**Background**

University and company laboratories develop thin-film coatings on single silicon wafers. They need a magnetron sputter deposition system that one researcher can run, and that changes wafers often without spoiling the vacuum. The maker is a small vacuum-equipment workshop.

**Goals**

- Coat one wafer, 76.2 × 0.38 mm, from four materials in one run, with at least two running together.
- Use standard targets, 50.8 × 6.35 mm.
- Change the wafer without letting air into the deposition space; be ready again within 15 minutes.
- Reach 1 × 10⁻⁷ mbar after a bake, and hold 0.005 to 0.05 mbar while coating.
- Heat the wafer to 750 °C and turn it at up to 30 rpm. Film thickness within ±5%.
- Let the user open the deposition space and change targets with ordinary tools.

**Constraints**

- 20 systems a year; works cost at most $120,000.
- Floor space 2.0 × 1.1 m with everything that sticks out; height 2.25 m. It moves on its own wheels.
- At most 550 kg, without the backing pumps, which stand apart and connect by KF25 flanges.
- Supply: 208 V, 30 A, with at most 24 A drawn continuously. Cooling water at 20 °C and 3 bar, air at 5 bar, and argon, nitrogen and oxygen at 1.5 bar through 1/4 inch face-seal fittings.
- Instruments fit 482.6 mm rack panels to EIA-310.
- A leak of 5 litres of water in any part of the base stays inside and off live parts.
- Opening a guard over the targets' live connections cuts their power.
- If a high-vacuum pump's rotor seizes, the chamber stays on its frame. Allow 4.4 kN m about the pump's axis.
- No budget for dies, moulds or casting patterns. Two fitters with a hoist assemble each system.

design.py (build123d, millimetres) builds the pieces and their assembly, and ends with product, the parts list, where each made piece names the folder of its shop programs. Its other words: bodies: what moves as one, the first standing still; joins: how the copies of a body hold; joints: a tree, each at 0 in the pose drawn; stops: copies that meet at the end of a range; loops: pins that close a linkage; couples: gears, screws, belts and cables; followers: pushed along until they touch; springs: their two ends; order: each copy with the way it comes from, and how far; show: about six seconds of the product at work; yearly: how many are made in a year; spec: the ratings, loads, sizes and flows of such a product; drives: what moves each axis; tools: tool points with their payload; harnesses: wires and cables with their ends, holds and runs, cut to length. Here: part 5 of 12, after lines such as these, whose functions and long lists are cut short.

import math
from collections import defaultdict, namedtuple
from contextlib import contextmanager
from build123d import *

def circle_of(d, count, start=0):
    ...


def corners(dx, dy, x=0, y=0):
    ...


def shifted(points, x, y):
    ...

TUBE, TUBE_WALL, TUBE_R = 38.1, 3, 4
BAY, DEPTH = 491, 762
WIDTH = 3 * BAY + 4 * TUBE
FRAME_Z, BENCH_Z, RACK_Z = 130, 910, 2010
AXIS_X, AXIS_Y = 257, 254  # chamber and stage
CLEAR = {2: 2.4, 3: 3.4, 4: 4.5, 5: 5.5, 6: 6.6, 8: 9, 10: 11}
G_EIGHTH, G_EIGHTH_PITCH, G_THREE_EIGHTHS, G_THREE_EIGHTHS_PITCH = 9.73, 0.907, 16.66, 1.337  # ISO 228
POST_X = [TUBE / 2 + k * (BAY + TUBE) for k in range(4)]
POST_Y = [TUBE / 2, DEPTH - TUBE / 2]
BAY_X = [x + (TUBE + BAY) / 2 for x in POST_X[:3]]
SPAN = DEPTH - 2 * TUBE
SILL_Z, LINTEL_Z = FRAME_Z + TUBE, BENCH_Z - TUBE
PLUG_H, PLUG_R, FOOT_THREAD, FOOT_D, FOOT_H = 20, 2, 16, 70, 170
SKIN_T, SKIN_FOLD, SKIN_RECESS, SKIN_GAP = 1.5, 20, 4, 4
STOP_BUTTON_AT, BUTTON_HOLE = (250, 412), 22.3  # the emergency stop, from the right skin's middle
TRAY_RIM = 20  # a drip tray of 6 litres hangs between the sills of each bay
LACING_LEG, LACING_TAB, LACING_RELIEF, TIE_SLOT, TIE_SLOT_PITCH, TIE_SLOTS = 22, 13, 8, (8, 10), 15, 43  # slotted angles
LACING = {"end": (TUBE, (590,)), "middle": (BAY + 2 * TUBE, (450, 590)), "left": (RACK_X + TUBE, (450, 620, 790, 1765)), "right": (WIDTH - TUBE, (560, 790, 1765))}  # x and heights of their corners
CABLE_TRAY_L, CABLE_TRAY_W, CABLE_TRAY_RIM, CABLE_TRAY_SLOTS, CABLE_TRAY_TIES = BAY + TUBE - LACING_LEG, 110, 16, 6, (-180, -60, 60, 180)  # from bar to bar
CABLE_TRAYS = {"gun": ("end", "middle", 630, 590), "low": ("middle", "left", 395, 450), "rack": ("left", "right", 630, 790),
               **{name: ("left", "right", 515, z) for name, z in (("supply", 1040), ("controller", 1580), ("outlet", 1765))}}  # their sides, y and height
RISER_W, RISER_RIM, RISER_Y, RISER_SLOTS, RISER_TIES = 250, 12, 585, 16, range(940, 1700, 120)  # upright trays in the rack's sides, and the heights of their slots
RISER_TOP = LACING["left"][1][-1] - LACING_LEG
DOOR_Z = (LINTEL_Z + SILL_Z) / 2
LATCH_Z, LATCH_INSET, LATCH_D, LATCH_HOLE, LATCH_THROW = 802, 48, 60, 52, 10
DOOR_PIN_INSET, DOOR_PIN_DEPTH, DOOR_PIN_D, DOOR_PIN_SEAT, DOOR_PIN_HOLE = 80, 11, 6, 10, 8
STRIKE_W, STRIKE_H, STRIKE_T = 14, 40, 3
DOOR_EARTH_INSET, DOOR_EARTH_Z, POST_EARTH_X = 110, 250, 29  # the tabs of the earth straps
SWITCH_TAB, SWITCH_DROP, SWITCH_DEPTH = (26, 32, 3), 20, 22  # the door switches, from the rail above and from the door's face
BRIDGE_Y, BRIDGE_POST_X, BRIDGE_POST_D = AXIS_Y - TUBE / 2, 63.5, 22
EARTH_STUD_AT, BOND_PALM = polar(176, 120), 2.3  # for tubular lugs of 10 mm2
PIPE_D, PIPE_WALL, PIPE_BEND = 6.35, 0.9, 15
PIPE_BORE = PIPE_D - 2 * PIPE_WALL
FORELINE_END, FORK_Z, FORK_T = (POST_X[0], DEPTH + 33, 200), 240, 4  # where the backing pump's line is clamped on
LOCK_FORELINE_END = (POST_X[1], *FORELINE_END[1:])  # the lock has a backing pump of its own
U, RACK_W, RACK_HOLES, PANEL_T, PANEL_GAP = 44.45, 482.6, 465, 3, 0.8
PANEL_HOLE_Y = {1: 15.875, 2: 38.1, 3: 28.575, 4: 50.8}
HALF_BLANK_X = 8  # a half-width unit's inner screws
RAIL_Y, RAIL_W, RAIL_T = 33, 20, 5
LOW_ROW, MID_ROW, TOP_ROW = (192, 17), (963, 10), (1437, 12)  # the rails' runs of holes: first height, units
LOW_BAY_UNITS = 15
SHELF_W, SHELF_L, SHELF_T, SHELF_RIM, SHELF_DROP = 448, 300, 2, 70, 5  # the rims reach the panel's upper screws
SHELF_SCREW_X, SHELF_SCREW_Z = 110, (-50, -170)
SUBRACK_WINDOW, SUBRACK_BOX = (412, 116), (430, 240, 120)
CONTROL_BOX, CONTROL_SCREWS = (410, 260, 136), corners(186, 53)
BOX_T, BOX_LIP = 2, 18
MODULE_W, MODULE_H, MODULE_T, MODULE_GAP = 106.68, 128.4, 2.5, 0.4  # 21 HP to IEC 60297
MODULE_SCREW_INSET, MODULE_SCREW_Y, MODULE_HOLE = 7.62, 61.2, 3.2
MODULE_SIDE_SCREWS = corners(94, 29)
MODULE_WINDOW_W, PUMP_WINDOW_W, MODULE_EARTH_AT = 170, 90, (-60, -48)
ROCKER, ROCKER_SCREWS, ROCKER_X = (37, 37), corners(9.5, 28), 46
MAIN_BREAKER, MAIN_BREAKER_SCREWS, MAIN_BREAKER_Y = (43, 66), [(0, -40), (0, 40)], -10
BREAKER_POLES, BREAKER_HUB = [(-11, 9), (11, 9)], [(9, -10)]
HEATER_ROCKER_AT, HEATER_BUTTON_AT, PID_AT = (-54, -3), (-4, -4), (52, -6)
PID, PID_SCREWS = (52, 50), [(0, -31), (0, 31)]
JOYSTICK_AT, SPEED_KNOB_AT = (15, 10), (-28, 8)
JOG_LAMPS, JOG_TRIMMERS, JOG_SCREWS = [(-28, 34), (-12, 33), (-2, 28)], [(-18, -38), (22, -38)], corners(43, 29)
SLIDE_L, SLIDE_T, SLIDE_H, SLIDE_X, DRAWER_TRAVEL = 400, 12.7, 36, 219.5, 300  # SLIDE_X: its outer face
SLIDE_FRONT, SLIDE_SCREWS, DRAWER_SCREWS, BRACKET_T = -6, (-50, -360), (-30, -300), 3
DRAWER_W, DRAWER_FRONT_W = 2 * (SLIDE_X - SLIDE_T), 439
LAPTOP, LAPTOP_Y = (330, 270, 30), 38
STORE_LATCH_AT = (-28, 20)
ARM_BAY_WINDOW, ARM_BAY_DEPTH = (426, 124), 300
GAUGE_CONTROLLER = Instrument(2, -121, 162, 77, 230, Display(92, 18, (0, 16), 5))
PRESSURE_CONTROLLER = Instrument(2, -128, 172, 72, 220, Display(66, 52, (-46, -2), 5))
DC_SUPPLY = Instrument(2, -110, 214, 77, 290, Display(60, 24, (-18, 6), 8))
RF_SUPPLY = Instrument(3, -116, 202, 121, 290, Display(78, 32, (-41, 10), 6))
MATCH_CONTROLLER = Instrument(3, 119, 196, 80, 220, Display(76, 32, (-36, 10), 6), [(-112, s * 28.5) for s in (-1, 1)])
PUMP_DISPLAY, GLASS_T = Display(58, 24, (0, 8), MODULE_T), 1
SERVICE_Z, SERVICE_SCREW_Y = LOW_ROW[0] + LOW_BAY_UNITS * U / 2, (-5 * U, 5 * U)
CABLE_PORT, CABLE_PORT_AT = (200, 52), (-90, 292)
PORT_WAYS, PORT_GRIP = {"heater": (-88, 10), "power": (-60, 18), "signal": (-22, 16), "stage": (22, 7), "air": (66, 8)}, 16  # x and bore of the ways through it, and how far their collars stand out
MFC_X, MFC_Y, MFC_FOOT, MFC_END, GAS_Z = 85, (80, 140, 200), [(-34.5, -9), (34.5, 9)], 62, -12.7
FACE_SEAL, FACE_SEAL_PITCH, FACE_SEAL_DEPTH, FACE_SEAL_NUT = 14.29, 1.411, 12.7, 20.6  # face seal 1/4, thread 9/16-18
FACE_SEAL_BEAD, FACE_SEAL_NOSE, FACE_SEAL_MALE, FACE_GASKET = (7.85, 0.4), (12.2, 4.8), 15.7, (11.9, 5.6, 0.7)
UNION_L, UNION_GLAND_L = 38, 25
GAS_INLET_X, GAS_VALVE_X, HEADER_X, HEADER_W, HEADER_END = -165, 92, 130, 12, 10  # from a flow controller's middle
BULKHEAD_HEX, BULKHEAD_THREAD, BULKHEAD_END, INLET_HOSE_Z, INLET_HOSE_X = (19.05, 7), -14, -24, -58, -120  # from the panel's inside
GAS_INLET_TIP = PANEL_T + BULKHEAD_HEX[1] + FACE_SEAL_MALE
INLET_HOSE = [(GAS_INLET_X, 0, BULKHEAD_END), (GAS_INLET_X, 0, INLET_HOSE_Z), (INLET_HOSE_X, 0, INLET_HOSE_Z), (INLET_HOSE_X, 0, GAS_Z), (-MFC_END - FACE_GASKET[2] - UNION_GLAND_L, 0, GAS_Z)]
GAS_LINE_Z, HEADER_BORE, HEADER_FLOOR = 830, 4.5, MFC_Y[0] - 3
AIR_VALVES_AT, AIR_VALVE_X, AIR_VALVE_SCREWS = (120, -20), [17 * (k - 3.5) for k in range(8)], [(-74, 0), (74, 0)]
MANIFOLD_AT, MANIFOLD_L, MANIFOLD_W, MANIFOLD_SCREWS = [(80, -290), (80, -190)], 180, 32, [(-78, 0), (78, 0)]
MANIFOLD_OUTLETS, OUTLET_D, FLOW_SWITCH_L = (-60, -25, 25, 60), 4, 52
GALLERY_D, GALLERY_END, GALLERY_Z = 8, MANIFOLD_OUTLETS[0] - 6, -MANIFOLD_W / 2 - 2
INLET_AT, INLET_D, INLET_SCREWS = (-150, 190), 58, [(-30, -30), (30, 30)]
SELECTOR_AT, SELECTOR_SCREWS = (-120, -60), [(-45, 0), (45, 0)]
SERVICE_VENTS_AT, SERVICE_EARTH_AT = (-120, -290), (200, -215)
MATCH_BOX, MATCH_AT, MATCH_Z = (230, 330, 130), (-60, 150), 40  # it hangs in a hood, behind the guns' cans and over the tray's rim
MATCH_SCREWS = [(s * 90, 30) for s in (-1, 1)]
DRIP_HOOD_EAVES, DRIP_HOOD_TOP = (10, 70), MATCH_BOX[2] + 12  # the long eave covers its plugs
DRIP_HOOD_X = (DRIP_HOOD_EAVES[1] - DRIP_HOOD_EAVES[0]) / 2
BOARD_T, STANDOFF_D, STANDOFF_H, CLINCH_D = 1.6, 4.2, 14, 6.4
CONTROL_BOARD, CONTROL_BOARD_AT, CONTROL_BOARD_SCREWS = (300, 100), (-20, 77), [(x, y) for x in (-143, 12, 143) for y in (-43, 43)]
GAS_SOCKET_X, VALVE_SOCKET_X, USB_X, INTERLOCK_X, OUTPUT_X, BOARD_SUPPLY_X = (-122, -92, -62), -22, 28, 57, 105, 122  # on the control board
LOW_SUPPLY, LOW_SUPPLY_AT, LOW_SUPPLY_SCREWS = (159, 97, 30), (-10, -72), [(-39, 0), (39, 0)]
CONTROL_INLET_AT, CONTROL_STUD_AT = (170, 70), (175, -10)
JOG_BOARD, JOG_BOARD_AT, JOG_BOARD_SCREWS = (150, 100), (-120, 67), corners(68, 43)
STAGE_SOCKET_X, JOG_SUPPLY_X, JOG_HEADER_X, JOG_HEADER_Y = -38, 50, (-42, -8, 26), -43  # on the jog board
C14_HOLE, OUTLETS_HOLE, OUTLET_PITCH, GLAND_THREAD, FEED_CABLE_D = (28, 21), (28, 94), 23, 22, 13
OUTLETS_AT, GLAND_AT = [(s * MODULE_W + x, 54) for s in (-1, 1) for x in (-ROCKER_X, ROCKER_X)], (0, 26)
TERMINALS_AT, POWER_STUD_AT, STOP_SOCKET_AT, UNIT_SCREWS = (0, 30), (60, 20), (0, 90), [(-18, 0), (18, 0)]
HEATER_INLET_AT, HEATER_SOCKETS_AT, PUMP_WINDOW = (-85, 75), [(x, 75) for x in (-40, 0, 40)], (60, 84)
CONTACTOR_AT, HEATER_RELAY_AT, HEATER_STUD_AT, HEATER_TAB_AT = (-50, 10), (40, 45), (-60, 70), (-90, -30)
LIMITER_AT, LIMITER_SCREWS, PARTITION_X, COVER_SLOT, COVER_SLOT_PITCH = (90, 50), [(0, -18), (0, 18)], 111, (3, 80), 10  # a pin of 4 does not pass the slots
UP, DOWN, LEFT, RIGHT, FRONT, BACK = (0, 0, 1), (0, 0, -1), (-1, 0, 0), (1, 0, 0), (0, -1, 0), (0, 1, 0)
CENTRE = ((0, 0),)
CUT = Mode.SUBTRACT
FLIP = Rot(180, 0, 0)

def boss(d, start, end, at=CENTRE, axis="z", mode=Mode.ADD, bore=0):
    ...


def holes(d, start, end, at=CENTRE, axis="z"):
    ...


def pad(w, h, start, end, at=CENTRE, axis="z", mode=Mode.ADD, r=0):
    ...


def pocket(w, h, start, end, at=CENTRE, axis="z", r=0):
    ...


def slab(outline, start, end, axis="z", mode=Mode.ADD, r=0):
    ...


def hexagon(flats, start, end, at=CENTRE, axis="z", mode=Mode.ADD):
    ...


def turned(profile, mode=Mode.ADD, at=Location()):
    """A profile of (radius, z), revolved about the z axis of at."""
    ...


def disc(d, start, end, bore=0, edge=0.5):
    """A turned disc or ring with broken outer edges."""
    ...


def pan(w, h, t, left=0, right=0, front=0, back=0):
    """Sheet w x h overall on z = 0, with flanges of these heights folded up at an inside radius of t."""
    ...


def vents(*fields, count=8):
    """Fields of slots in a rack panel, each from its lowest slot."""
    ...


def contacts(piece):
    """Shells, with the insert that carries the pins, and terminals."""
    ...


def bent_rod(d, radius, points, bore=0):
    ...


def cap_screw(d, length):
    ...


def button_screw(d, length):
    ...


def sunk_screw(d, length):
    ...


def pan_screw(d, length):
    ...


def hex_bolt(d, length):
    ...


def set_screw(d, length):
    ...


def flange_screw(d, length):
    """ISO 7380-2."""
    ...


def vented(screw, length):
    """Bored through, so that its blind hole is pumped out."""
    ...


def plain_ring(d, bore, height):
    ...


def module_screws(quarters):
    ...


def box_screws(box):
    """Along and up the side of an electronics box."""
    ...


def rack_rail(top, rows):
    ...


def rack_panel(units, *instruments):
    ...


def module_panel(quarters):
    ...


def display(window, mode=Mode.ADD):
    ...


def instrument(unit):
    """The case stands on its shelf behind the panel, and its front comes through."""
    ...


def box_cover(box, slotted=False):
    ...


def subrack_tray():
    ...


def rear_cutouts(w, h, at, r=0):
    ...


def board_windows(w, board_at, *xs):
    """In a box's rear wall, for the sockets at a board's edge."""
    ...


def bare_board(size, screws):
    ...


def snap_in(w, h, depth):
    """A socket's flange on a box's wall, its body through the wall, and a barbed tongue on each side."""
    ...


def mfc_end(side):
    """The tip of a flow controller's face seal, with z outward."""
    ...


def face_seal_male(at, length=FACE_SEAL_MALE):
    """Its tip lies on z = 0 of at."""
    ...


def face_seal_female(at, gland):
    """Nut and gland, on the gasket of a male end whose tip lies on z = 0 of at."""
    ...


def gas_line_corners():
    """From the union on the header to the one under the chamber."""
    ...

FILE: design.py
def slide_bracket(units):
    """Its ear lies on z = 0, and its leg runs up past the rail."""
    ear = RACK_W / 2 - SLIDE_X
    pan(ear, units * U - PANEL_GAP, BRACKET_T, left=SLIDE_L)
    holes(CLEAR[6], 0, BRACKET_T, [((RACK_HOLES - RACK_W + ear) / 2, s * PANEL_HOLE_Y[units]) for s in (-1, 1)])
    holes(CLEAR[4], -ear, 0, [(0, BRACKET_T - z) for z in SLIDE_SCREWS], "x")


def make_tall_rack_rail():
    with BuildPart() as piece:
        rack_rail(RACK_Z - TUBE, (LOW_ROW, MID_ROW, TOP_ROW))
    return piece.part


def make_low_rack_rail():
    with BuildPart() as piece:
        rack_rail(LINTEL_Z, [(LOW_ROW[0], LOW_BAY_UNITS)])
    return piece.part


def make_blank_1u():
    with BuildPart() as piece:
        rack_panel(1)
    return piece.part


def make_blank_2u():
    with BuildPart() as piece:
        rack_panel(2)
    return piece.part


def make_blank_3u():
    with BuildPart() as piece:
        rack_panel(3)
    return piece.part


def make_blank_4u():
    with BuildPart() as piece:
        rack_panel(4)
    return piece.part


def make_name_plate():
    with BuildPart() as piece:
        pad(348, 82, 0, 1, r=6)
    return piece.part


def make_gauge_panel():
    with BuildPart() as piece:
        rack_panel(2, GAUGE_CONTROLLER)
        holes(5, 0, PANEL_T, [(8, s * PANEL_HOLE_Y[2]) for s in (-1, 1)])
    return piece.part


def make_half_blank():
    with BuildPart() as piece:
        pad(RACK_W / 2, 2 * U - PANEL_GAP, 0, 2, [(RACK_W / 4, 0)], r=1)
        holes(CLEAR[5], 0, 2, [(x, s * PANEL_HOLE_Y[2]) for x in (HALF_BLANK_X, RACK_HOLES / 2) for s in (-1, 1)])
    return piece.part


def make_pressure_panel():
    with BuildPart() as piece:
        rack_panel(2, PRESSURE_CONTROLLER)
        holes(CLEAR[4], 0, PANEL_T, [(HALF_BLANK_X, s * PANEL_HOLE_Y[2]) for s in (-1, 1)])  # for a second half-width unit
    return piece.part


def make_dc_panel():
    with BuildPart() as piece:
        rack_panel(2, DC_SUPPLY, DC_SUPPLY._replace(x=-DC_SUPPLY.x))
    return piece.part


def make_rf_panel():
    with BuildPart() as piece:
        rack_panel(3, RF_SUPPLY, MATCH_CONTROLLER)
    return piece.part


def make_instrument_shelf():
    with BuildPart() as piece:
        pan(SHELF_W, SHELF_L, SHELF_T, SHELF_RIM, SHELF_RIM)
        pocket(30, 20, 0, SHELF_T, [(0, -SHELF_L / 2)], r=3)
        pocket(10, CLEAR[4], 0, SHELF_T, [(s * SHELF_SCREW_X, -z - SHELF_L / 2) for s in (-1, 1) for z in SHELF_SCREW_Z], r=CLEAR[4] / 2)
    return piece.part


def make_gauge_controller():
    with BuildPart() as piece:
        instrument(GAUGE_CONTROLLER)
        pad(13, 16, 5, 6.5, [(x, y) for x in (-70, -44, -19, 6, 27, 48, 68) for y in (-8, -28)] + [(-70, 19), (68, 19)], r=3)
        contacts("Gauge controller")
    return piece.part


def make_pressure_controller():
    with BuildPart() as piece:
        instrument(PRESSURE_CONTROLLER)
        pad(30, 9, 5, 6.5, [(16, y) for y in (-18, 2, 22)], r=2)
        pad(16, 26, 5, 6.5, corners(10, 16, 62, 2), r=2)
        contacts("Pressure controller")
    return piece.part


def make_dc_supply():
    with BuildPart() as piece:
        instrument(DC_SUPPLY)
        pad(13, 9, 8, 11, [(x, y) for x in (-94, -74) for y in (-27, 11)] + [(79, -27)], r=1)
        pad(18, 6, 8, 9, [(x, 27) for x in (-30, 2, 24)], r=1)
        boss(22, 8, 22, [(77, 9)])
        boss(9, 8, 12, [(x, -27) for x in (-25, -4, 19)])
        boss(3, 8, 9, [(22, y) for y in (0, 7, 14)])
        contacts("DC supply")
    return piece.part


def make_rf_supply():
    with BuildPart() as piece:
        instrument(RF_SUPPLY)
        pad(13, 13, 6, 8, [(x, -23) for x in (-72, -52, -32, -12)] + [(24, 20), (24, -8), (74, 21)], r=2)
        pad(22, 24, 6, 9, [(49, 46)], r=2)
        pocket(20, 26, 5.4, 6, [(74, -4)], r=2)
        contacts("RF supply")
    return piece.part


def make_match_controller():
    with BuildPart() as piece:
        instrument(MATCH_CONTROLLER)
        pad(11, 11, 6, 8, [(x, -23) for x in (-66, -46, -26, -6)] + [(x, y) for x in (30, 53, 67, 82) for y in (-8, 20)], r=2)
        boss(9, 6, 9, [(53, -27)])
        contacts("Match controller")
    return piece.part


def make_rf_supply_display():
    with BuildPart() as piece:
        display(RF_SUPPLY.display)
    return piece.part


def make_match_controller_display():
    with BuildPart() as piece:
        display(MATCH_CONTROLLER.display)
    return piece.part


def make_pump_controller_display():
    with BuildPart() as piece:
        display(PUMP_DISPLAY)
    return piece.part


def subrack_frame(windows, modules=()):
    """windows: their middles and widths; modules: the middles of those that are also screwed on at their sides."""
    rack_panel(3)
    for x, w in windows:
        pocket(w, SUBRACK_WINDOW[1], 0, PANEL_T, [(x, 0)], r=2)
    holes(3, 0, PANEL_T, [hole for k in (-1.5, -0.5, 0.5, 1.5) for hole in shifted(module_screws(1), k * MODULE_W, 0)] + [hole for x in modules for hole in shifted(MODULE_SIDE_SCREWS, x, 0)])


def make_subrack_frame():
    with BuildPart() as piece:
        bar, jog_x = 4 * MODULE_W - SUBRACK_WINDOW[0], -1.5 * MODULE_W
        subrack_frame([(jog_x, MODULE_W - bar), (MODULE_W / 2, 3 * MODULE_W - bar)])
        pad(14, 10, 0, PANEL_T, [(jog_x + x + math.copysign(2, x), y) for x, y in JOG_SCREWS], r=4)  # these lugs take the push on the joystick
        holes(3, 0, PANEL_T, shifted(JOG_SCREWS, jog_x, 0))
    return piece.part


def make_heater_frame():
    with BuildPart() as piece:
        subrack_frame([(-1.5 * MODULE_W, PUMP_WINDOW_W), (0, MODULE_WINDOW_W), (1.5 * MODULE_W, PUMP_WINDOW_W)], [0])
    return piece.part


def make_power_frame():
    with BuildPart() as piece:
        subrack_frame([(-MODULE_W, MODULE_WINDOW_W), (MODULE_W, MODULE_WINDOW_W)], [-MODULE_W, MODULE_W])
    return piece.part


def make_subrack_tray():
    with BuildPart() as piece:
        subrack_tray()
        board_windows(44, JOG_BOARD_AT, STAGE_SOCKET_X)
        board_windows(14, JOG_BOARD_AT, JOG_SUPPLY_X)
        holes(STANDOFF_D, 0, BOX_T, shifted(JOG_BOARD_SCREWS, *JOG_BOARD_AT))
    return piece.part


def make_heater_tray():
    with BuildPart() as piece:
        subrack_tray()
        rear_cutouts(*PUMP_WINDOW, [(s * 1.5 * MODULE_W, SUBRACK_BOX[2] / 2 - 4) for s in (-1, 1)], 6)
        rear_cutouts(*C14_HOLE, [HEATER_INLET_AT])
        holes(BUTTON_HOLE, 0, SHELF_L, HEATER_SOCKETS_AT, "y")
        holes(CLEAR[4], 0, BOX_T, shifted(UNIT_SCREWS, *CONTACTOR_AT) + shifted(UNIT_SCREWS, *HEATER_RELAY_AT) + shifted(LIMITER_SCREWS, *LIMITER_AT))
        holes(5, 0, BOX_T, [HEATER_STUD_AT])
    return piece.part


def make_heater_partition():
    """It shuts the heater's mains parts off from a pump controller's open bay."""
    with BuildPart() as piece:
        front, rear, top = -SUBRACK_BOX[1] / 2, SUBRACK_BOX[1] / 2 - BOX_T, SUBRACK_BOX[2] + 1
        slab([(front, BOX_T), (rear - BOX_T, BOX_T), (rear, 2 * BOX_T), (rear, top), (front, top)], 0, BOX_T)
    return piece.part


def make_power_tray():
    with BuildPart() as piece:
        subrack_tray()
        rear_cutouts(*OUTLETS_HOLE, OUTLETS_AT)
        holes(GLAND_THREAD + 0.3, 0, SHELF_L, [GLAND_AT], "y")
        holes(BUTTON_HOLE, 0, SHELF_L, [STOP_SOCKET_AT], "y")
        holes(CLEAR[4], 0, BOX_T, shifted(UNIT_SCREWS, *TERMINALS_AT))
        holes(5, 0, BOX_T, [POWER_STUD_AT])
    return piece.part


def make_subrack_cover():
    with BuildPart() as piece:
        box_cover(SUBRACK_BOX, slotted=True)
    return piece.part


def make_breaker_panel():
    with BuildPart() as piece:
        module_panel(2)
        pocket(MAIN_BREAKER[0] + 0.6, MAIN_BREAKER[1] + 0.6, 0, MODULE_T, [(0, MAIN_BREAKER_Y)])
        pocket(ROCKER[0] + 0.6, ROCKER[1] + 0.6, 0, MODULE_T, [(-ROCKER_X, 0), (ROCKER_X, 0)])
        holes(CLEAR[3], 0, MODULE_T, MODULE_SIDE_SCREWS + shifted(MAIN_BREAKER_SCREWS, 0, MAIN_BREAKER_Y) + shifted(ROCKER_SCREWS, -ROCKER_X, 0) + shifted(ROCKER_SCREWS, ROCKER_X, 0))
    return piece.part


def make_main_breaker():
    with BuildPart() as piece:
        pad(44, 90, -60, 0)
        pad(*MAIN_BREAKER, 0, 4)
        pocket(33.2, 38.2, 0, 4, [(0, 9)], r=4)
        pocket(8.2, 6.2, -10, 0, BREAKER_POLES)
        holes(12.1, -16.6, 16.6, BREAKER_HUB, "x")
        holes(3, -6, 0, MAIN_BREAKER_SCREWS)
        contacts("Main breaker")
    return piece.part


def make_main_breaker_handle():
    with BuildPart() as piece:
        pad(11, 38, 0, 13, BREAKER_POLES, r=4)
        pad(22, 3, 0, 3, [(0, 9)])
        pad(8, 6, -10, 0, BREAKER_POLES)
        boss(12, -16.5, 16.5, BREAKER_HUB, "x")
    return piece.part


def make_rocker_breaker():
    with BuildPart() as piece:
        pad(38, 64, -50, 0)
        pad(*ROCKER, 0, 5)
        slab([(-14, 5), (14, 5), (14, 7), (0, 8), (-14, 13)], 1, 15, "x")  # rocker
        holes(3, -6, 0, ROCKER_SCREWS)
        contacts("Rocker breaker")
    return piece.part


def make_power_outlets():
    with BuildPart() as piece:
        snap_in(*OUTLETS_HOLE, 22)
        contacts("Power outlets")
    return piece.part


def make_power_inlet():
    with BuildPart() as piece:
        snap_in(*C14_HOLE, 22)
        contacts("Power inlet")
    return piece.part


def make_terminal_block():
    with BuildPart() as piece:
        pad(82, 40, 0, 34, r=2)
        pocket(1, 40, 30, 34, [(-7, 0), (7, 0)])
        holes(4, 0, 8, UNIT_SCREWS)
        contacts("Terminal block")
    return piece.part


def make_feed_gland():
    with BuildPart() as piece:
        boss(GLAND_THREAD, -10, 10)
        hexagon(29, 0, 5)
        hexagon(29, 10, 22)
        disc(27, 20, 29, edge=3)
        holes(FEED_CABLE_D, -10, 29)
    return piece.part


def make_chassis_stud():
    with BuildPart() as piece:
        turned([(0, 0), (2.5, 0), (2.5, 15.4), (1.9, 16), (0, 16)])
    return piece.part


def make_heater_panel():
    with BuildPart() as piece:
        module_panel(2)
        pocket(ROCKER[0] + 0.6, ROCKER[1] + 0.6, 0, MODULE_T, [HEATER_ROCKER_AT])
        pocket(PID[0] + 0.6, PID[1] + 0.6, 0, MODULE_T, [PID_AT])
        holes(BUTTON_HOLE, 0, MODULE_T, [HEATER_BUTTON_AT])
        holes(CLEAR[3], 0, MODULE_T, MODULE_SIDE_SCREWS + shifted(ROCKER_SCREWS, *HEATER_ROCKER_AT) + shifted(PID_SCREWS, *PID_AT))
    return piece.part


def make_temperature_controller():
    with BuildPart() as piece:
        pad(46, 46, -100, -8)
        pad(54, 70, -8, 0)
        pad(*PID, 0, 9, r=2)
        pocket(38, 26, 8, 9, [(2, 6)], r=1)  # display
        boss(7, 9, 10.5, [(x, -17) for x in (-16, -5, 6, 17)])
        holes(3, -6, 0, PID_SCREWS)
        contacts("Temperature controller")
    return piece.part


def make_heater_button():
    with BuildPart() as piece:
        turned([(0, -40), (9, -40), (9, -14), (11, -14), (11, 0), (16, 0), (16, 5), (12, 9), (10, 9), (10, 22), (8, 24), (0, 24)])
        contacts("Heater button")
    return piece.part


def make_stop_button():
    with BuildPart() as piece:
        turned([(0, -36), (10, -36), (10, -14), (11, -14), (11, 0), (30, 0), (30, 1.5), (15, 1.5), (15, 12), (12, 12), (12, 20), (20, 22), (20, 28), (17, 31), (9, 33), (0, 33.5)])
        contacts("Stop button")
    return piece.part


def make_heater_contactor():
    with BuildPart() as piece:
        pad(52, 34, 0, 36, r=2)
        holes(4, 0, 8, UNIT_SCREWS)
        contacts("Heater contactor")
    return piece.part


def make_heater_relay():
    with BuildPart() as piece:
        pad(58, 45, 0, 23, r=2)
        holes(4, 0, 8, UNIT_SCREWS)
        contacts("Heater relay")
    return piece.part


def make_temperature_limiter():
    with BuildPart() as piece:
        pad(26, 70, 0, 40, r=2)
        holes(4, 0, 8, LIMITER_SCREWS)
        contacts("Temperature limiter")
    return piece.part


def panel_socket(name):
    disc(28, 0, 3)
    boss(22, -14, 0)
    boss(20, -18, -14)
    contacts(name)


def make_heater_socket():
    with BuildPart() as piece:
        panel_socket("Heater socket")
    return piece.part


def make_signal_socket():
    with BuildPart() as piece:
        panel_socket("Signal socket")
    return piece.part


def make_panel_nut():
    with BuildPart() as piece:
        hexagon(27, 0, 5)
        holes(22, 0, 5)
    return piece.part


def make_pump_controller():
    with BuildPart() as piece:
        module_panel(1)
        pad(88, 104, -200, 0)
        display(PUMP_DISPLAY, CUT)
        pad(12, 13, MODULE_T, 4, [(x, -42) for x in (-36, -11, 10, 36)], r=2)
        contacts("Pump controller")
    return piece.part


def make_jog_panel():
    with BuildPart() as piece:
        module_panel(1)
        holes(BUTTON_HOLE, 0, MODULE_T, [JOYSTICK_AT, SPEED_KNOB_AT])
        holes(6.2, 0, MODULE_T, JOG_LAMPS)
        holes(6, 0, MODULE_T, JOG_TRIMMERS)
        holes(MODULE_HOLE, 0, MODULE_T, JOG_SCREWS)
    return piece.part


def make_joystick():
    with BuildPart() as piece:
        turned([(0, -45), (9, -45), (9, -14), (11, -14), (11, 0), (13, 0), (13, 3), (7, 10), (4, 12), (4, 24), (6, 27), (7.5, 44), (5, 48), (0, 48)])
        contacts("Joystick")
    return piece.part


def make_speed_knob():
    with BuildPart() as piece:
        turned([(0, -24), (9, -24), (9, -14), (11, -14), (11, 0), (13, 0), (13, 3), (10, 4), (9.5, 17), (8, 18), (0, 18)])
        contacts("Speed knob")
    return piece.part


def make_jog_lamp():
    with BuildPart() as piece:
        turned([(0, -10), (2.8, -10), (3.4, -MODULE_T), (3, -MODULE_T), (3, 0), (4, 0), (4, 1.5), (2, 4), (0, 4.5)])
        boss(4.8, -10, 0, mode=CUT, bore=3.8)  # frees the barbed skirt
        contacts("Jog lamp")
    return piece.part


def make_jog_trimmer():
    with BuildPart() as piece:
        turned([(0, -10), (3, -10), (3, 0), (4.5, 0), (4.5, 2), (2, 2), (2, 5), (0, 5)])
        pocket(4, 0.8, 3.5, 5)
        contacts("Jog trimmer")
    return piece.part


def make_jog_board():
    with BuildPart() as piece:
        bare_board(JOG_BOARD, JOG_BOARD_SCREWS)
    return piece.part


def make_half_module_blank():
    with BuildPart() as piece:
        module_panel(2)
    return piece.part


def make_quarter_module_blank():
    with BuildPart() as piece:
        module_panel(1)
    return piece.part


def make_control_panel():
    with BuildPart() as piece:
        rack_panel(4)
        holes(CLEAR[5], 0, PANEL_T, CONTROL_SCREWS)
    return piece.part


def make_control_chassis():
    with BuildPart() as piece:
        w, length, height = CONTROL_BOX
        pan(w, length, BOX_T, height, height, height, height)
        holes(CLINCH_D, -length / 2, BOX_T - length / 2, shifted(CONTROL_SCREWS, 0, height / 2), "y")
        holes(3, -w, w, box_screws(CONTROL_BOX), "x")
        board_windows(21, CONTROL_BOARD_AT, *GAS_SOCKET_X)
        for width, x in ((40, VALVE_SOCKET_X), (16, USB_X), (32, INTERLOCK_X), (51, OUTPUT_X)):
            board_windows(width, CONTROL_BOARD_AT, x)
        rear_cutouts(*C14_HOLE, [CONTROL_INLET_AT])
        holes(STANDOFF_D, 0, BOX_T, shifted(CONTROL_BOARD_SCREWS, *CONTROL_BOARD_AT))
        holes(CLEAR[3], 0, BOX_T, shifted(LOW_SUPPLY_SCREWS, *LOW_SUPPLY_AT))
        holes(5, 0, BOX_T, [CONTROL_STUD_AT])
    return piece.part


def make_control_cover():
    with BuildPart() as piece:
        box_cover(CONTROL_BOX)
    return piece.part


def make_control_board():
    with BuildPart() as piece:
        bare_board(CONTROL_BOARD, CONTROL_BOARD_SCREWS)
    return piece.part


def make_standoff():
    with BuildPart() as piece:
        boss(STANDOFF_D, 0, STANDOFF_H, bore=3)
    return piece.part


def make_clinch_nut():
    with BuildPart() as piece:
        boss(8.7, 0, 2, bore=5)
        boss(CLINCH_D, -0.9, 0, bore=5)
    return piece.part


def make_low_voltage_supply():
    with BuildPart() as piece:
        w, length, height = LOW_SUPPLY
        pad(w, length, 0, height)
        pocket(4, 70, height - 1, height, [(10 * k, 0) for k in range(-6, 7)], r=2)
        holes(3, 0, 5, LOW_SUPPLY_SCREWS)
        contacts("Low-voltage supply")
    return piece.part


def make_low_slide_bracket():
    with BuildPart() as piece:
        slide_bracket(1)
    return piece.part


def make_tall_slide_bracket():
    with BuildPart() as piece:
        slide_bracket(4)
    return piece.part


def make_slide_track():
    with BuildPart() as piece:
        back = SLIDE_FRONT - SLIDE_L
        pad(9.7, SLIDE_H, back, SLIDE_FRONT, [(-4.85, 0)])
        pocket(5.2, 30, back + 3, SLIDE_FRONT, [(-5.6, 0)])
        pocket(2, 22, back + 3, SLIDE_FRONT, [(-9, 0)])
        pocket(2, 4, back + 3, back + 13 + DRAWER_TRAVEL, [(-2, 10)])  # the stop's groove
        holes(4, -3, 0, [(0, z) for z in SLIDE_SCREWS], "x")
    return piece.part


def make_slide_runner():
    with BuildPart() as piece:
        back = SLIDE_FRONT - SLIDE_L + 3
        pad(5, 29.8, back, SLIDE_FRONT, [(-5.6, 0)])
        pad(5, 21, back, SLIDE_FRONT, [(2.5 - SLIDE_T, 0)])
        pad(2, 3.6, back, back + 10, [(-2.4, 10)])  # stop
        holes(4, -SLIDE_T, -5, [(0, z) for z in DRAWER_SCREWS], "x")
    return piece.part


def make_laptop_shelf():
    with BuildPart() as piece:
        pan(DRAWER_W, SLIDE_L, SHELF_T, LAPTOP_Y + 14, LAPTOP_Y + 14)
        holes(CLEAR[4], -DRAWER_W, DRAWER_W, [(z + SLIDE_L / 2, LAPTOP_Y) for z in DRAWER_SCREWS], "x")
    return piece.part


def make_laptop_drawer_front():
    with BuildPart() as piece:
        pad(DRAWER_FRONT_W, LAPTOP_Y + 20, 0, PANEL_T, [(0, LAPTOP_Y / 2 - 10)], r=1)
        holes(CLEAR[5], 0, PANEL_T, [(0, 9)])
    return piece.part


def make_drawer_knob():
    with BuildPart() as piece:
        turned([(2.5, 0), (8, 0), (7, 10), (16, 16), (16, 22), (12, 26), (0, 27), (0, 10), (2.5, 10)])
    return piece.part


def make_laptop():
    with BuildPart() as piece:
        w, length, height = LAPTOP
        pad(w, length, 0, 18, r=8)
        pad(w - 4, length - 4, 18, 19.5, r=7)
        pad(w, length, 19.5, height, r=8)
        pad(40, 3, 6, height - 2, [(0, -length / 2)])  # lid catch
        contacts("Laptop")
    return piece.part


def make_laptop_adapter():
    with BuildPart() as piece:
        pad(110, 48, 0, 30, r=4)
        contacts("Laptop adapter")
    return piece.part


def make_store_drawer():
    with BuildPart() as piece:
        pan(DRAWER_W, SLIDE_L, SHELF_T, 150, 150, 0, 150)
        holes(CLEAR[4], -DRAWER_W, DRAWER_W, [(-z - SLIDE_L / 2, 80) for z in DRAWER_SCREWS], "x")
    return piece.part


def make_store_drawer_front():
    with BuildPart() as piece:
        spare = MID_ROW[0] - LOW_ROW[0] - LOW_ROW[1] * U  # it covers the gap between two runs of holes
        pad(DRAWER_FRONT_W, 4 * U + spare - 2, 0, PANEL_T, [(0, spare / 2)], r=1)
        holes(CLEAR[5], 0, PANEL_T, [STORE_LATCH_AT])
    return piece.part


def make_drawer_pull():
    with BuildPart() as piece:
        slab([(-6, 0), (17, 0), (17, 12), (8, 19), (-17, 19), (-17, 14), (-6, 13)], -18, 18, "x", r=2)
        holes(5, 0, 10)
    return piece.part


def make_arm_bay_frame():
    with BuildPart() as piece:
        rack_panel(3)
        pocket(*ARM_BAY_WINDOW, 0, PANEL_T, r=1)
    return piece.part


def make_arm_bay_floor():
    with BuildPart() as piece:
        pan(SHELF_W, ARM_BAY_DEPTH, SHELF_T, back=ARM_BAY_WINDOW[1] + SHELF_T)
    return piece.part


def make_arm_bay_roof():
    with BuildPart() as piece:
        pad(SHELF_W, ARM_BAY_DEPTH, 0, SHELF_T)
    return piece.part


def make_arm_bay_screen():
    with BuildPart() as piece:
        pad(SPAN - 60, 300, 0, 1, r=4)
    return piece.part


def make_service_panel():
    with BuildPart() as piece:
        pad(RACK_W, LOW_BAY_UNITS * U - PANEL_GAP, 0, PANEL_T, r=1)
        pocket(9, 6, 0, PANEL_T, [(s * RACK_HOLES / 2, y) for s in (-1, 1) for y in SERVICE_SCREW_Y], r=3)
        holes(CLEAR[4], 0, PANEL_T, [hole for y in MFC_Y for hole in shifted(MFC_FOOT, MFC_X, y)] + shifted(AIR_VALVE_SCREWS, *AIR_VALVES_AT) + shifted(SELECTOR_SCREWS, *SELECTOR_AT))
        holes(CLEAR[5], 0, PANEL_T, [hole for at in MANIFOLD_AT for hole in shifted(MANIFOLD_SCREWS, *at)])
        holes(26, 0, PANEL_T, [*MANIFOLD_AT, AIR_VALVES_AT])
        holes(15, 0, PANEL_T, [(MFC_X + GAS_INLET_X, y) for y in MFC_Y])
        pocket(*CABLE_PORT, 0, PANEL_T, [CABLE_PORT_AT], r=CABLE_PORT[1] / 2)
        holes(INLET_D + 1, 0, PANEL_T, [INLET_AT])
        holes(5, 0, PANEL_T, shifted(INLET_SCREWS, *INLET_AT))
        vents(SERVICE_VENTS_AT)
    return piece.part


def make_cable_grommet_plate():
    with BuildPart() as piece:
        w, h = CABLE_PORT
        for grow, start, end in ((3, -1.5, 0), (0, 0, PANEL_T), (6, PANEL_T, PANEL_T + 2)):
            pad(w + grow, h + grow, start, end, r=h)
        for x, bore in PORT_WAYS.values():
            boss(bore + 7, -PORT_GRIP, 0, [(x, 0)])
            holes(bore, -PORT_GRIP, PANEL_T + 2, [(x, 0)])
            pocket(0.3, h, -PORT_GRIP, PANEL_T + 2, [(x, h / 2)])
    return piece.part


def make_flow_controller():
    with BuildPart() as piece:
        pad(80, 28, -26, 0)
        pad(76, 26, -125, -26, r=2)
        hexagon(16, FACE_SEAL_MALE - MFC_END, MFC_END - FACE_SEAL_MALE, [(0, GAS_Z)], "x")
        for side in (-1, 1):
            face_seal_male(mfc_end(side))
        holes(PIPE_BORE, -MFC_END, MFC_END, [(0, GAS_Z)], "x")
        holes(4, -8, 0, MFC_FOOT)
        contacts("Flow controller")
    return piece.part


def make_gas_inlet():
    """Its hexagon lies on the outside of the panel, and takes the second spanner."""
    with BuildPart() as piece:
        hexagon(BULKHEAD_HEX[0], PANEL_T, PANEL_T + BULKHEAD_HEX[1])
        face_seal_male(Pos(0, 0, GAS_INLET_TIP))
        boss(FACE_SEAL, BULKHEAD_THREAD, PANEL_T)
        boss(PIPE_D, BULKHEAD_END, BULKHEAD_THREAD)
        holes(PIPE_BORE, BULKHEAD_END, GAS_INLET_TIP)
    return piece.part


def make_bulkhead_nut():
    with BuildPart() as piece:
        hexagon(BULKHEAD_HEX[0], 0, 5)
        holes(FACE_SEAL, 0, 5)
    return piece.part


def make_inlet_hose():
    """It takes no load from the bulkhead to the flow controller."""
    with BuildPart() as piece:
        face_seal_female(mfc_end(-1), UNION_GLAND_L + 1)
        holes(PIPE_BORE, 0, UNION_GLAND_L + 2, axis=Plane(mfc_end(-1)))
        bent_rod(PIPE_D, PIPE_BEND, INLET_HOSE, PIPE_BORE)
    return piece.part


def make_gas_valve():
    with BuildPart() as piece:
        tip = HEADER_X - HEADER_W / 2
        face_seal_female(mfc_end(1), 21)
        pad(28, 28, -24, -2, [(GAS_VALVE_X, 0)], r=2)
        hexagon(22, -34, -24, [(GAS_VALVE_X, 0)])
        boss(32, -70, -34, [(GAS_VALVE_X, 0)])
        boss(PIPE_D, GAS_VALVE_X, tip, [(0, GAS_Z)], "x")
        holes(PIPE_BORE, MFC_END, tip, [(0, GAS_Z)], "x")
        contacts("Gas valve")
    return piece.part


def make_gas_header():
    with BuildPart() as piece:
        foot, top = MFC_Y[0] - HEADER_END, MFC_Y[-1] + HEADER_END
        pad(HEADER_W, HEADER_W, foot, top)
        holes(HEADER_BORE, HEADER_FLOOR, top)
        holes(OUTLET_D, -HEADER_W / 2, 0, [(0, y) for y in MFC_Y], "x")
    return piece.part


def make_face_seal_gasket():
    return plain_ring(*FACE_GASKET)


def make_union_body():
    """Its weld end lies on z = 0."""
    with BuildPart() as piece:
        shoulder = UNION_L - FACE_SEAL_MALE
        boss(PIPE_D, 0, shoulder)
        hexagon(16, shoulder - 6, shoulder)
        face_seal_male(Pos(0, 0, UNION_L))
        holes(PIPE_BORE, 0, UNION_L)
    return piece.part


def make_union_gland():
    with BuildPart() as piece:
        end = FACE_GASKET[2] + UNION_GLAND_L
        face_seal_female(Location(), 12)
        boss(PIPE_D, 5, end)
        holes(PIPE_BORE, 0, end)
    return piece.part


def make_gas_line():
    with BuildPart() as piece:
        bent_rod(PIPE_D, PIPE_BEND, gas_line_corners(), PIPE_BORE)
    return piece.part


def make_air_valve_island():
    with BuildPart() as piece:
        pad(164, 50, -22, 0, r=2)
        pad(15, 74, -52, -22, [(x, -14) for x in AIR_VALVE_X], r=1)
        holes(4, -8, 0, AIR_VALVE_SCREWS)
        hexagon(13, 0, 12)
        boss(11, 12, 17, bore=6)  # push-in inlet
        contacts("Air valve island")
    return piece.part


def make_water_manifold():
    with BuildPart() as piece:
        pad(MANIFOLD_L, MANIFOLD_W, -MANIFOLD_W, 0)
        holes(GALLERY_D, GALLERY_END, MANIFOLD_L / 2, [(0, GALLERY_Z)], "x")
        holes(G_EIGHTH, MANIFOLD_L / 2 - 10, MANIFOLD_L / 2, [(0, GALLERY_Z)], "x")
        for d, start in ((G_EIGHTH, MANIFOLD_W / 2 - 8), (OUTLET_D, 0)):
            holes(d, start, MANIFOLD_W / 2, [(x, GALLERY_Z) for x in MANIFOLD_OUTLETS], "y")
        holes(G_THREE_EIGHTHS, -11, 0)
        holes(GALLERY_D, GALLERY_Z, 0)
        holes(5, -10, 0, MANIFOLD_SCREWS)
    return piece.part


def make_manifold_plug():
    with BuildPart() as piece:
        hexagon(14, 0, 5)
        boss(G_EIGHTH, -7, 0)
    return piece.part


def make_water_coupling():
    with BuildPart() as piece:
        hexagon(20, 0, 10)
        boss(G_THREE_EIGHTHS, -9, 0)
        boss(13, 10, 28)
        holes(9, -9, 28)
    return piece.part


def make_water_fitting():
    with BuildPart() as piece:
        hexagon(13, 0, 12)
        boss(G_EIGHTH, -7, 0)
        boss(11, 12, 17)
        holes(4, -7, 17)
    return piece.part


def make_flow_switch():
    """It stands in one gun's return, with a push-in end for the hose."""
    with BuildPart() as piece:
        boss(G_EIGHTH, -7, 0)
        hexagon(22, 0, FLOW_SWITCH_L - 7)
        boss(11, FLOW_SWITCH_L - 7, FLOW_SWITCH_L)
        holes(OUTLET_D, -7, FLOW_SWITCH_L)
        contacts("Flow switch")
    return piece.part


def make_mains_inlet():
    with BuildPart() as piece:
        pad(76, 76, 0, 4, r=6)
        boss(INLET_D, -40, 28)
        holes(INLET_D - 6, 4, 28)
        boss(6, 4, 24, circle_of(25, 3, 270))
        holes(CLEAR[5], 0, 4, INLET_SCREWS)
        contacts("Mains inlet")
    return piece.part


def make_matching_network():
    w, length, height = MATCH_BOX
    with BuildPart() as piece:
        pad(w, length, 0, height, r=3)
        for start in (-length / 2, length / 2 - 10):
            holes(5, start, start + 10, MATCH_SCREWS, "y")
        contacts("Matching network")
    return piece.part


def make_drip_hood():
    with BuildPart() as piece:
        leg = MATCH_Z + DRIP_HOOD_TOP
        pan(MATCH_BOX[0] + sum(DRIP_HOOD_EAVES), MATCH_BOX[1] + 2 * SKIN_T, SKIN_T, front=leg, back=leg)
        holes(CLEAR[5], -MATCH_BOX[1], MATCH_BOX[1], [(x - DRIP_HOOD_X, DRIP_HOOD_TOP - z) for x, z in MATCH_SCREWS], "y")
    return piece.part


def make_gun_selector():
    with BuildPart() as piece:
        pad(108, 44, -36, 0, r=2)
        holes(4, -8, 0, SELECTOR_SCREWS)
        contacts("Gun selector")
    return piece.part


# Screws, all stainless
def make_button_screw_m3x5():
    return button_screw(3, 5)


def make_button_screw_m3x6():
    return button_screw(3, 6)


def make_button_screw_m4x5():
    return button_screw(4, 5)


def make_button_screw_m4x8():
    return button_screw(4, 8)


def make_button_screw_m4x10():
    return button_screw(4, 10)


def make_button_screw_m6x16():
    return button_screw(6, 16)


def make_cap_screw_m3x12():
    return cap_screw(3, 12)


def make_cap_screw_m3x25():
    return cap_screw(3, 25)


def make_cap_screw_m3x45():
    return cap_screw(3, 45)


def make_cap_screw_m4x16():
    return cap_screw(4, 16)


def make_cap_screw_m4x70():
    return cap_screw(4, 70)


def make_cap_screw_m5x16():
    return cap_screw(5, 16)


def make_cap_screw_m6x25():
    return cap_screw(6, 25)


def make_cap_screw_m8x35():
    return cap_screw(8, 35)

def make_cap_screw_m10x30():
    return cap_screw(10, 30)


def make_cap_screw_m10x150():
    return cap_screw(10, 150)


def make_hex_bolt_m6x16():
    return hex_bolt(6, 16)


def make_hex_bolt_m8x12():
    return hex_bolt(8, 12)


def make_hex_bolt_m8x30():
    return hex_bolt(8, 30)


def make_hex_bolt_m8x40():
    return hex_bolt(8, 40)


def make_pan_screw_m2x10():
    return pan_screw(2, 10)


def make_pan_screw_m5x10():
    return pan_screw(5, 10)


def make_set_screw_m4x5():
    return set_screw(4, 5)


def make_set_screw_m6x10():
    return set_screw(6, 10)


def make_sunk_screw_m3x20():
    return sunk_screw(3, 20)


def make_sunk_screw_m6x30():
    return sunk_screw(6, 30)


def make_sunk_screw_m6x50():
    return sunk_screw(6, 50)


def make_vented_cap_screw_m3x8():
    return vented(cap_screw(3, 8), 8)


def make_vented_cap_screw_m4x30():
    return vented(cap_screw(4, 30), 30)


def make_vented_sunk_screw_m3x12():
    return vented(sunk_screw(3, 12), 12)


def make_vented_flange_screw_m3x6():
    return vented(flange_screw(3, 6), 6)


# Where each copy stands, what joins it, and the order in which the machine is put together.
PLACES, BODIES, JOINS, ORDER = defaultdict(list), defaultdict(list), [], []
open_steps = [ORDER]


def point(place, x=0, y=0, z=0):
    return [round(v, 3) for v in (place * Pos(x, y, z)).position]


def direction(place, way=UP):
    return [round(v, 6) + 0.0 for v in (place * Pos(*way)).position - place.position]


def aimed(x, y, z, way):
    """A place whose z axis points that way."""
    return Location(Plane((x, y, z), z_dir=way))


def put(piece, *places, way=UP, travel=60, body=None, step=None, **joins):
    """Sets copies of a piece, each coming from way in its own axes. Joins are named by their kind: weld=other copy or copies."""
    names, batches = [], defaultdict(list)
    for place in places:
        PLACES[piece].append(place)
        names.append(f"{piece}-{len(PLACES[piece])}")
        batches[tuple(direction(place, way))].append(names[-1])
    for world, batch in batches.items():
        open_steps[-1].append({"put": batch, **(step or {"from": list(world), "travel": travel})})
    if body:
        BODIES[body] += names
    for kind, others in joins.items():
        JOINS.extend([name, other, kind] for name in names for other in ([others] if isinstance(others, str) else others))
    return names[0] if len(names) == 1 else names


def piece_of(copy):
    return copy.rpartition("-")[0]


def place_of(copy):
    return PLACES[piece_of(copy)][int(copy.rpartition("-")[2]) - 1]


def put_unit(fixed, moving, place, way=UP, travel=60, bodies=(None, None), turn=0):
    """The two parts of one bought unit go in together; turn: how far the moving one stands turned."""
    names = [put(fixed, place, way=way, travel=travel, body=bodies[0]), put(moving, place * Rot(0, 0, turn), body=bodies[1])]
    open_steps[-1].pop()
    open_steps[-1][-1]["put"] = names
    return names


def screws(piece, place, at=CENTRE, z=0, body=None):
    """Screws whose heads bear at the height z of place."""
    return put(piece, *[place * Pos(x, y, z) for x, y in at], travel=int(piece.rpartition("x")[2]) + 1, body=body)


def ring_of_screws(piece, place, at, z=0, body=None, detour=None):
    """Screws that stand round a neck, and go in one by one. detour: how far outward, and then along, they pass what overhangs them."""
    for x, y in at:
        if detour:
            outward, along = detour
            moves = (Vector(UP) * (int(piece.rpartition("x")[2]) + 1), Vector(x, y).normalized() * outward, Vector(UP) * along)
            put(piece, place * Pos(x, y, z), body=body, step={"path": [direction(place, tuple(move)) for move in moves]})
        else:
            screws(piece, place, [(x, y)], z, body)


def begin_group():
    open_steps.append([])


def end_group(name, way=UP, travel=60, step=None):
    steps = open_steps.pop()
    open_steps[-1].extend([{"group": name, "steps": steps}, {"put": ["@" + name], **(step or {"from": list(way), "travel": travel})}])


@contextmanager
def group(name, way=UP, travel=60, step=None):
    """What is put inside is built aside, and then brought in as one."""
    begin_group()
    yield
    end_group(name, way, travel, step)


LYING, HANGING = Rot(-90, 0, 0), Rot(90, 0, 0)  # a pan behind a panel, its folds up or down


def row(bay, rows, unit, units):
    """The place of a panel that begins so many units up a run of holes."""
    return Location(Plane.XZ) * Pos(BAY_X[bay], rows[0] + (unit + units / 2) * U, -RAIL_Y)


def wall(x, y, z, inward):
    """An upright panel's place: y up, z into the frame."""
    return Location(Plane((x, y, z), x_dir=Vector(UP).cross(Vector(inward)), z_dir=inward))


def fit_earth(stud, at, seat=1, palm=1, **more):
    """A stud whose nut leaves room for the palm of a ring lug on the seat."""
    name = put(stud, at, travel=20, **more)
    put("Earth nut", at * Pos(0, 0, seat + palm), travel=14)
    return name, at * Pos(0, 0, seat)


# Welded frame
post, sill, lintel, cross_sill, cross_lintel = {}, {}, {}, {}, {}
for i, x in enumerate(POST_X):
    for j, y in enumerate(POST_Y):
        post[i, j] = put("Short post" if i < 2 else "Tall post", Pos(x, y, FRAME_Z), way=RIGHT, weld=[rails[i - 1, j] for rails in (sill, lintel) if (i - 1, j) in rails])
        if i in (0, 3):
            put("Foot plug", Pos(x, y, FRAME_Z), way=DOWN, travel=PLUG_H + 2, weld=post[i, j])
        if j == 0:
            cross_sill[i] = put("Cross rail", Pos(x, DEPTH / 2, FRAME_Z + TUBE / 2), way=BACK, weld=post[i, 0])
            if i < 3:
                cross_lintel[i] = put("Cross rail" if i else "Table end rail", Pos(x, DEPTH / 2, BENCH_Z - TUBE / 2), way=BACK, weld=post[i, 0])
    JOINS += [[rails[i], post[i, 1], "weld"] for rails in (cross_sill, cross_lintel) if i in rails]
    for j, y in enumerate(POST_Y):
        if i < 3:
            sill[i, j] = put("Sill rail", Pos(BAY_X[i], y, FRAME_Z + TUBE / 2), way=RIGHT, weld=post[i, j])
        if i < 2:
            lintel[i, j] = put("Table rail" if i or j else "Chamber rail", Pos(BAY_X[i], y, BENCH_Z - TUBE / 2), way=RIGHT, weld=post[i, j])
put("Chamber rail", Pos(BAY_X[0], AXIS_Y + BRIDGE_Y, BENCH_Z - TUBE / 2), weld=[cross_lintel[0], cross_lintel[1]])
top_rails = [put("Top front rail", Pos(BAY_X[2], y, RACK_Z - TUBE / 2) * Rot(0, 0, 180 * j), weld=[post[2, j], post[3, j]]) for j, y in enumerate(POST_Y)]
for i, angle in ((2, -90), (3, 90)):
    put("Top side rail", Pos(POST_X[i], DEPTH / 2, RACK_Z - TUBE / 2) * Rot(0, 0, angle), weld=[post[i, 0], post[i, 1], *top_rails])
TRAYS = [Pos(x, DEPTH / 2, SILL_Z - TUBE_R - TRAY_RIM) for x in BAY_X]
for i, at in enumerate(TRAYS):  # seal welds
    put("Drip tray", at, step={"path": [[0, 0, 60], [0, -DEPTH, 0]]}, weld=[sill[i, 0], sill[i, 1], cross_sill[i], cross_sill[i + 1]])
MATCH = TRAYS[0] * Pos(*MATCH_AT, SKIN_T + MATCH_Z)
put("Drip hood", MATCH * Pos(DRIP_HOOD_X, 0, DRIP_HOOD_TOP) * FLIP, step={"path": [[0, 0, 40], [0, 500, 0]]}, weld="Drip tray-1")
for bay, piece, pairs in ((1, "Low rack rail", 2), (2, "Tall rack rail", 1)):
    for j, y in enumerate((RAIL_Y + RAIL_T / 2, DEPTH - RAIL_Y - RAIL_T / 2)[:pairs]):
        for side in (0, 1):
            put(piece, Pos(BAY_X[bay], y, 0) * Rot(0, 0, 180 * (1 - side)) * Pos(RACK_HOLES / 2, 0, SILL_Z), way=LEFT, travel=30, weld=post[bay + side, j])
lacing = {(side, z): put("Lacing bar", Location(Plane((x, DEPTH / 2, z - LACING_LEG / 2), UP, RIGHT if side == "right" else LEFT)), way=DOWN, travel=40, weld=[post[i, 0], post[i, 1]])
          for i, (side, (x, heights)) in enumerate(LACING.items()) for z in heights}
risers = {side: put("Riser", wall(LACING[side][0], RISER_Y, (BENCH_Z + RISER_TOP) / 2, outward), way=DOWN, weld=[*foot, lacing[side, RISER_TOP + LACING_LEG]])
          for side, outward, foot in (("left", LEFT, [cross_lintel[2]]), ("right", RIGHT, []))}
cable_trays = {}
for name, (left, right, y, z) in CABLE_TRAYS.items():
    piece, length = ("Rack cable tray", BAY) if right == "right" else ("Cable tray", CABLE_TRAY_L)
    cable_trays[name] = put(piece, Pos(LACING[left][0] + length / 2, y, z) * FLIP, way=DOWN, travel=30, weld=[lacing.get((side, z)) or risers[side] for side in (left, right)])
bows = [put("Lacing bow", wall(BAY_X[i], DEPTH, BENCH_Z - TUBE / 2, BACK), weld=lintel[i, 1]) for i in (0, 1)]
for i, end in enumerate((FORELINE_END, LOCK_FORELINE_END)):
    put("Foreline fork", Pos(*end[:2], FORK_Z), way=BACK, weld=post[i, 1])
frame_earth = fit_earth("Earth stud", wall(POST_X[2], DEPTH - TUBE, 640, FRONT), weld=post[2, 1])
post_tabs = [put("Earth tab", wall(x, y, DOOR_EARTH_Z, way), travel=10, weld=post[k, k]) for k, (x, y, way) in enumerate(((POST_EARTH_X, TUBE, BACK), (POST_X[1], DEPTH - TUBE, FRONT)))]
bond_earth = fit_earth("Earth stud", wall(AXIS_X + 90, TUBE, BENCH_Z - TUBE / 2, BACK), palm=BOND_PALM, weld=lintel[0, 0])
FRAME_CORNERS = [(Pos(0, 0), 0, 0), (Pos(WIDTH, 0) * Rot(0, 0, 90), 3, 0), (Pos(WIDTH, DEPTH) * Rot(0, 0, 180), 3, 1), (Pos(0, DEPTH) * Rot(0, 0, 270), 0, 1)]
for corner, i, j in FRAME_CORNERS:
    put("Caster plate", corner * Pos(0, 0, FRAME_Z), way=DOWN, travel=20, weld=[cross_sill[i], sill[min(i, 2), j]])

# name: piece, opening, place, sill, and the posts at its -x and +x sides
DOORS = {"front door": ("Bay door", BAY, wall(BAY_X[0], 0, DOOR_Z, BACK), sill[0, 0], (post[1, 0], post[0, 0])),
         "end door": ("End door", SPAN, wall(0, DEPTH / 2, DOOR_Z, RIGHT), cross_sill[0], (post[0, 0], post[0, 1])),
         "rear door": ("Bay door", BAY, wall(BAY_X[0], DEPTH, DOOR_Z, FRONT), sill[0, 1], (post[0, 1], post[1, 1]))}
DOOR_SWITCH = Pos(0, LINTEL_Z - SWITCH_DROP - DOOR_Z)
door_pins, door_strikes = {}, {}
for name, (piece, opening, at, rail, posts) in DOORS.items():
    door_pins[name] = put("Door pin", *[at * aimed(s * (opening / 2 - DOOR_PIN_INSET), SILL_Z - DOOR_Z, DOOR_PIN_DEPTH, BACK) for s in (-1, 1)], travel=20, weld=rail)
    door_strikes[name] = [put("Door strike", at * Pos(s * (opening - STRIKE_W) / 2, LATCH_Z - DOOR_Z, SKIN_FOLD), way=DOWN, travel=30, weld=upright) for s, upright in zip((-1, 1), posts)]
    put("Switch tab", at * DOOR_SWITCH * Pos(0, 0, SWITCH_DEPTH + SWITCH_TAB[2]), weld=lintel[0, name == "rear door"] if opening == BAY else cross_lintel[0])
    put("Door switch", PLACES["Switch tab"][-1], step={"path": [direction(at, move) for move in ((0, 0, 20), (0, -40, 0), (0, 0, -100))]})
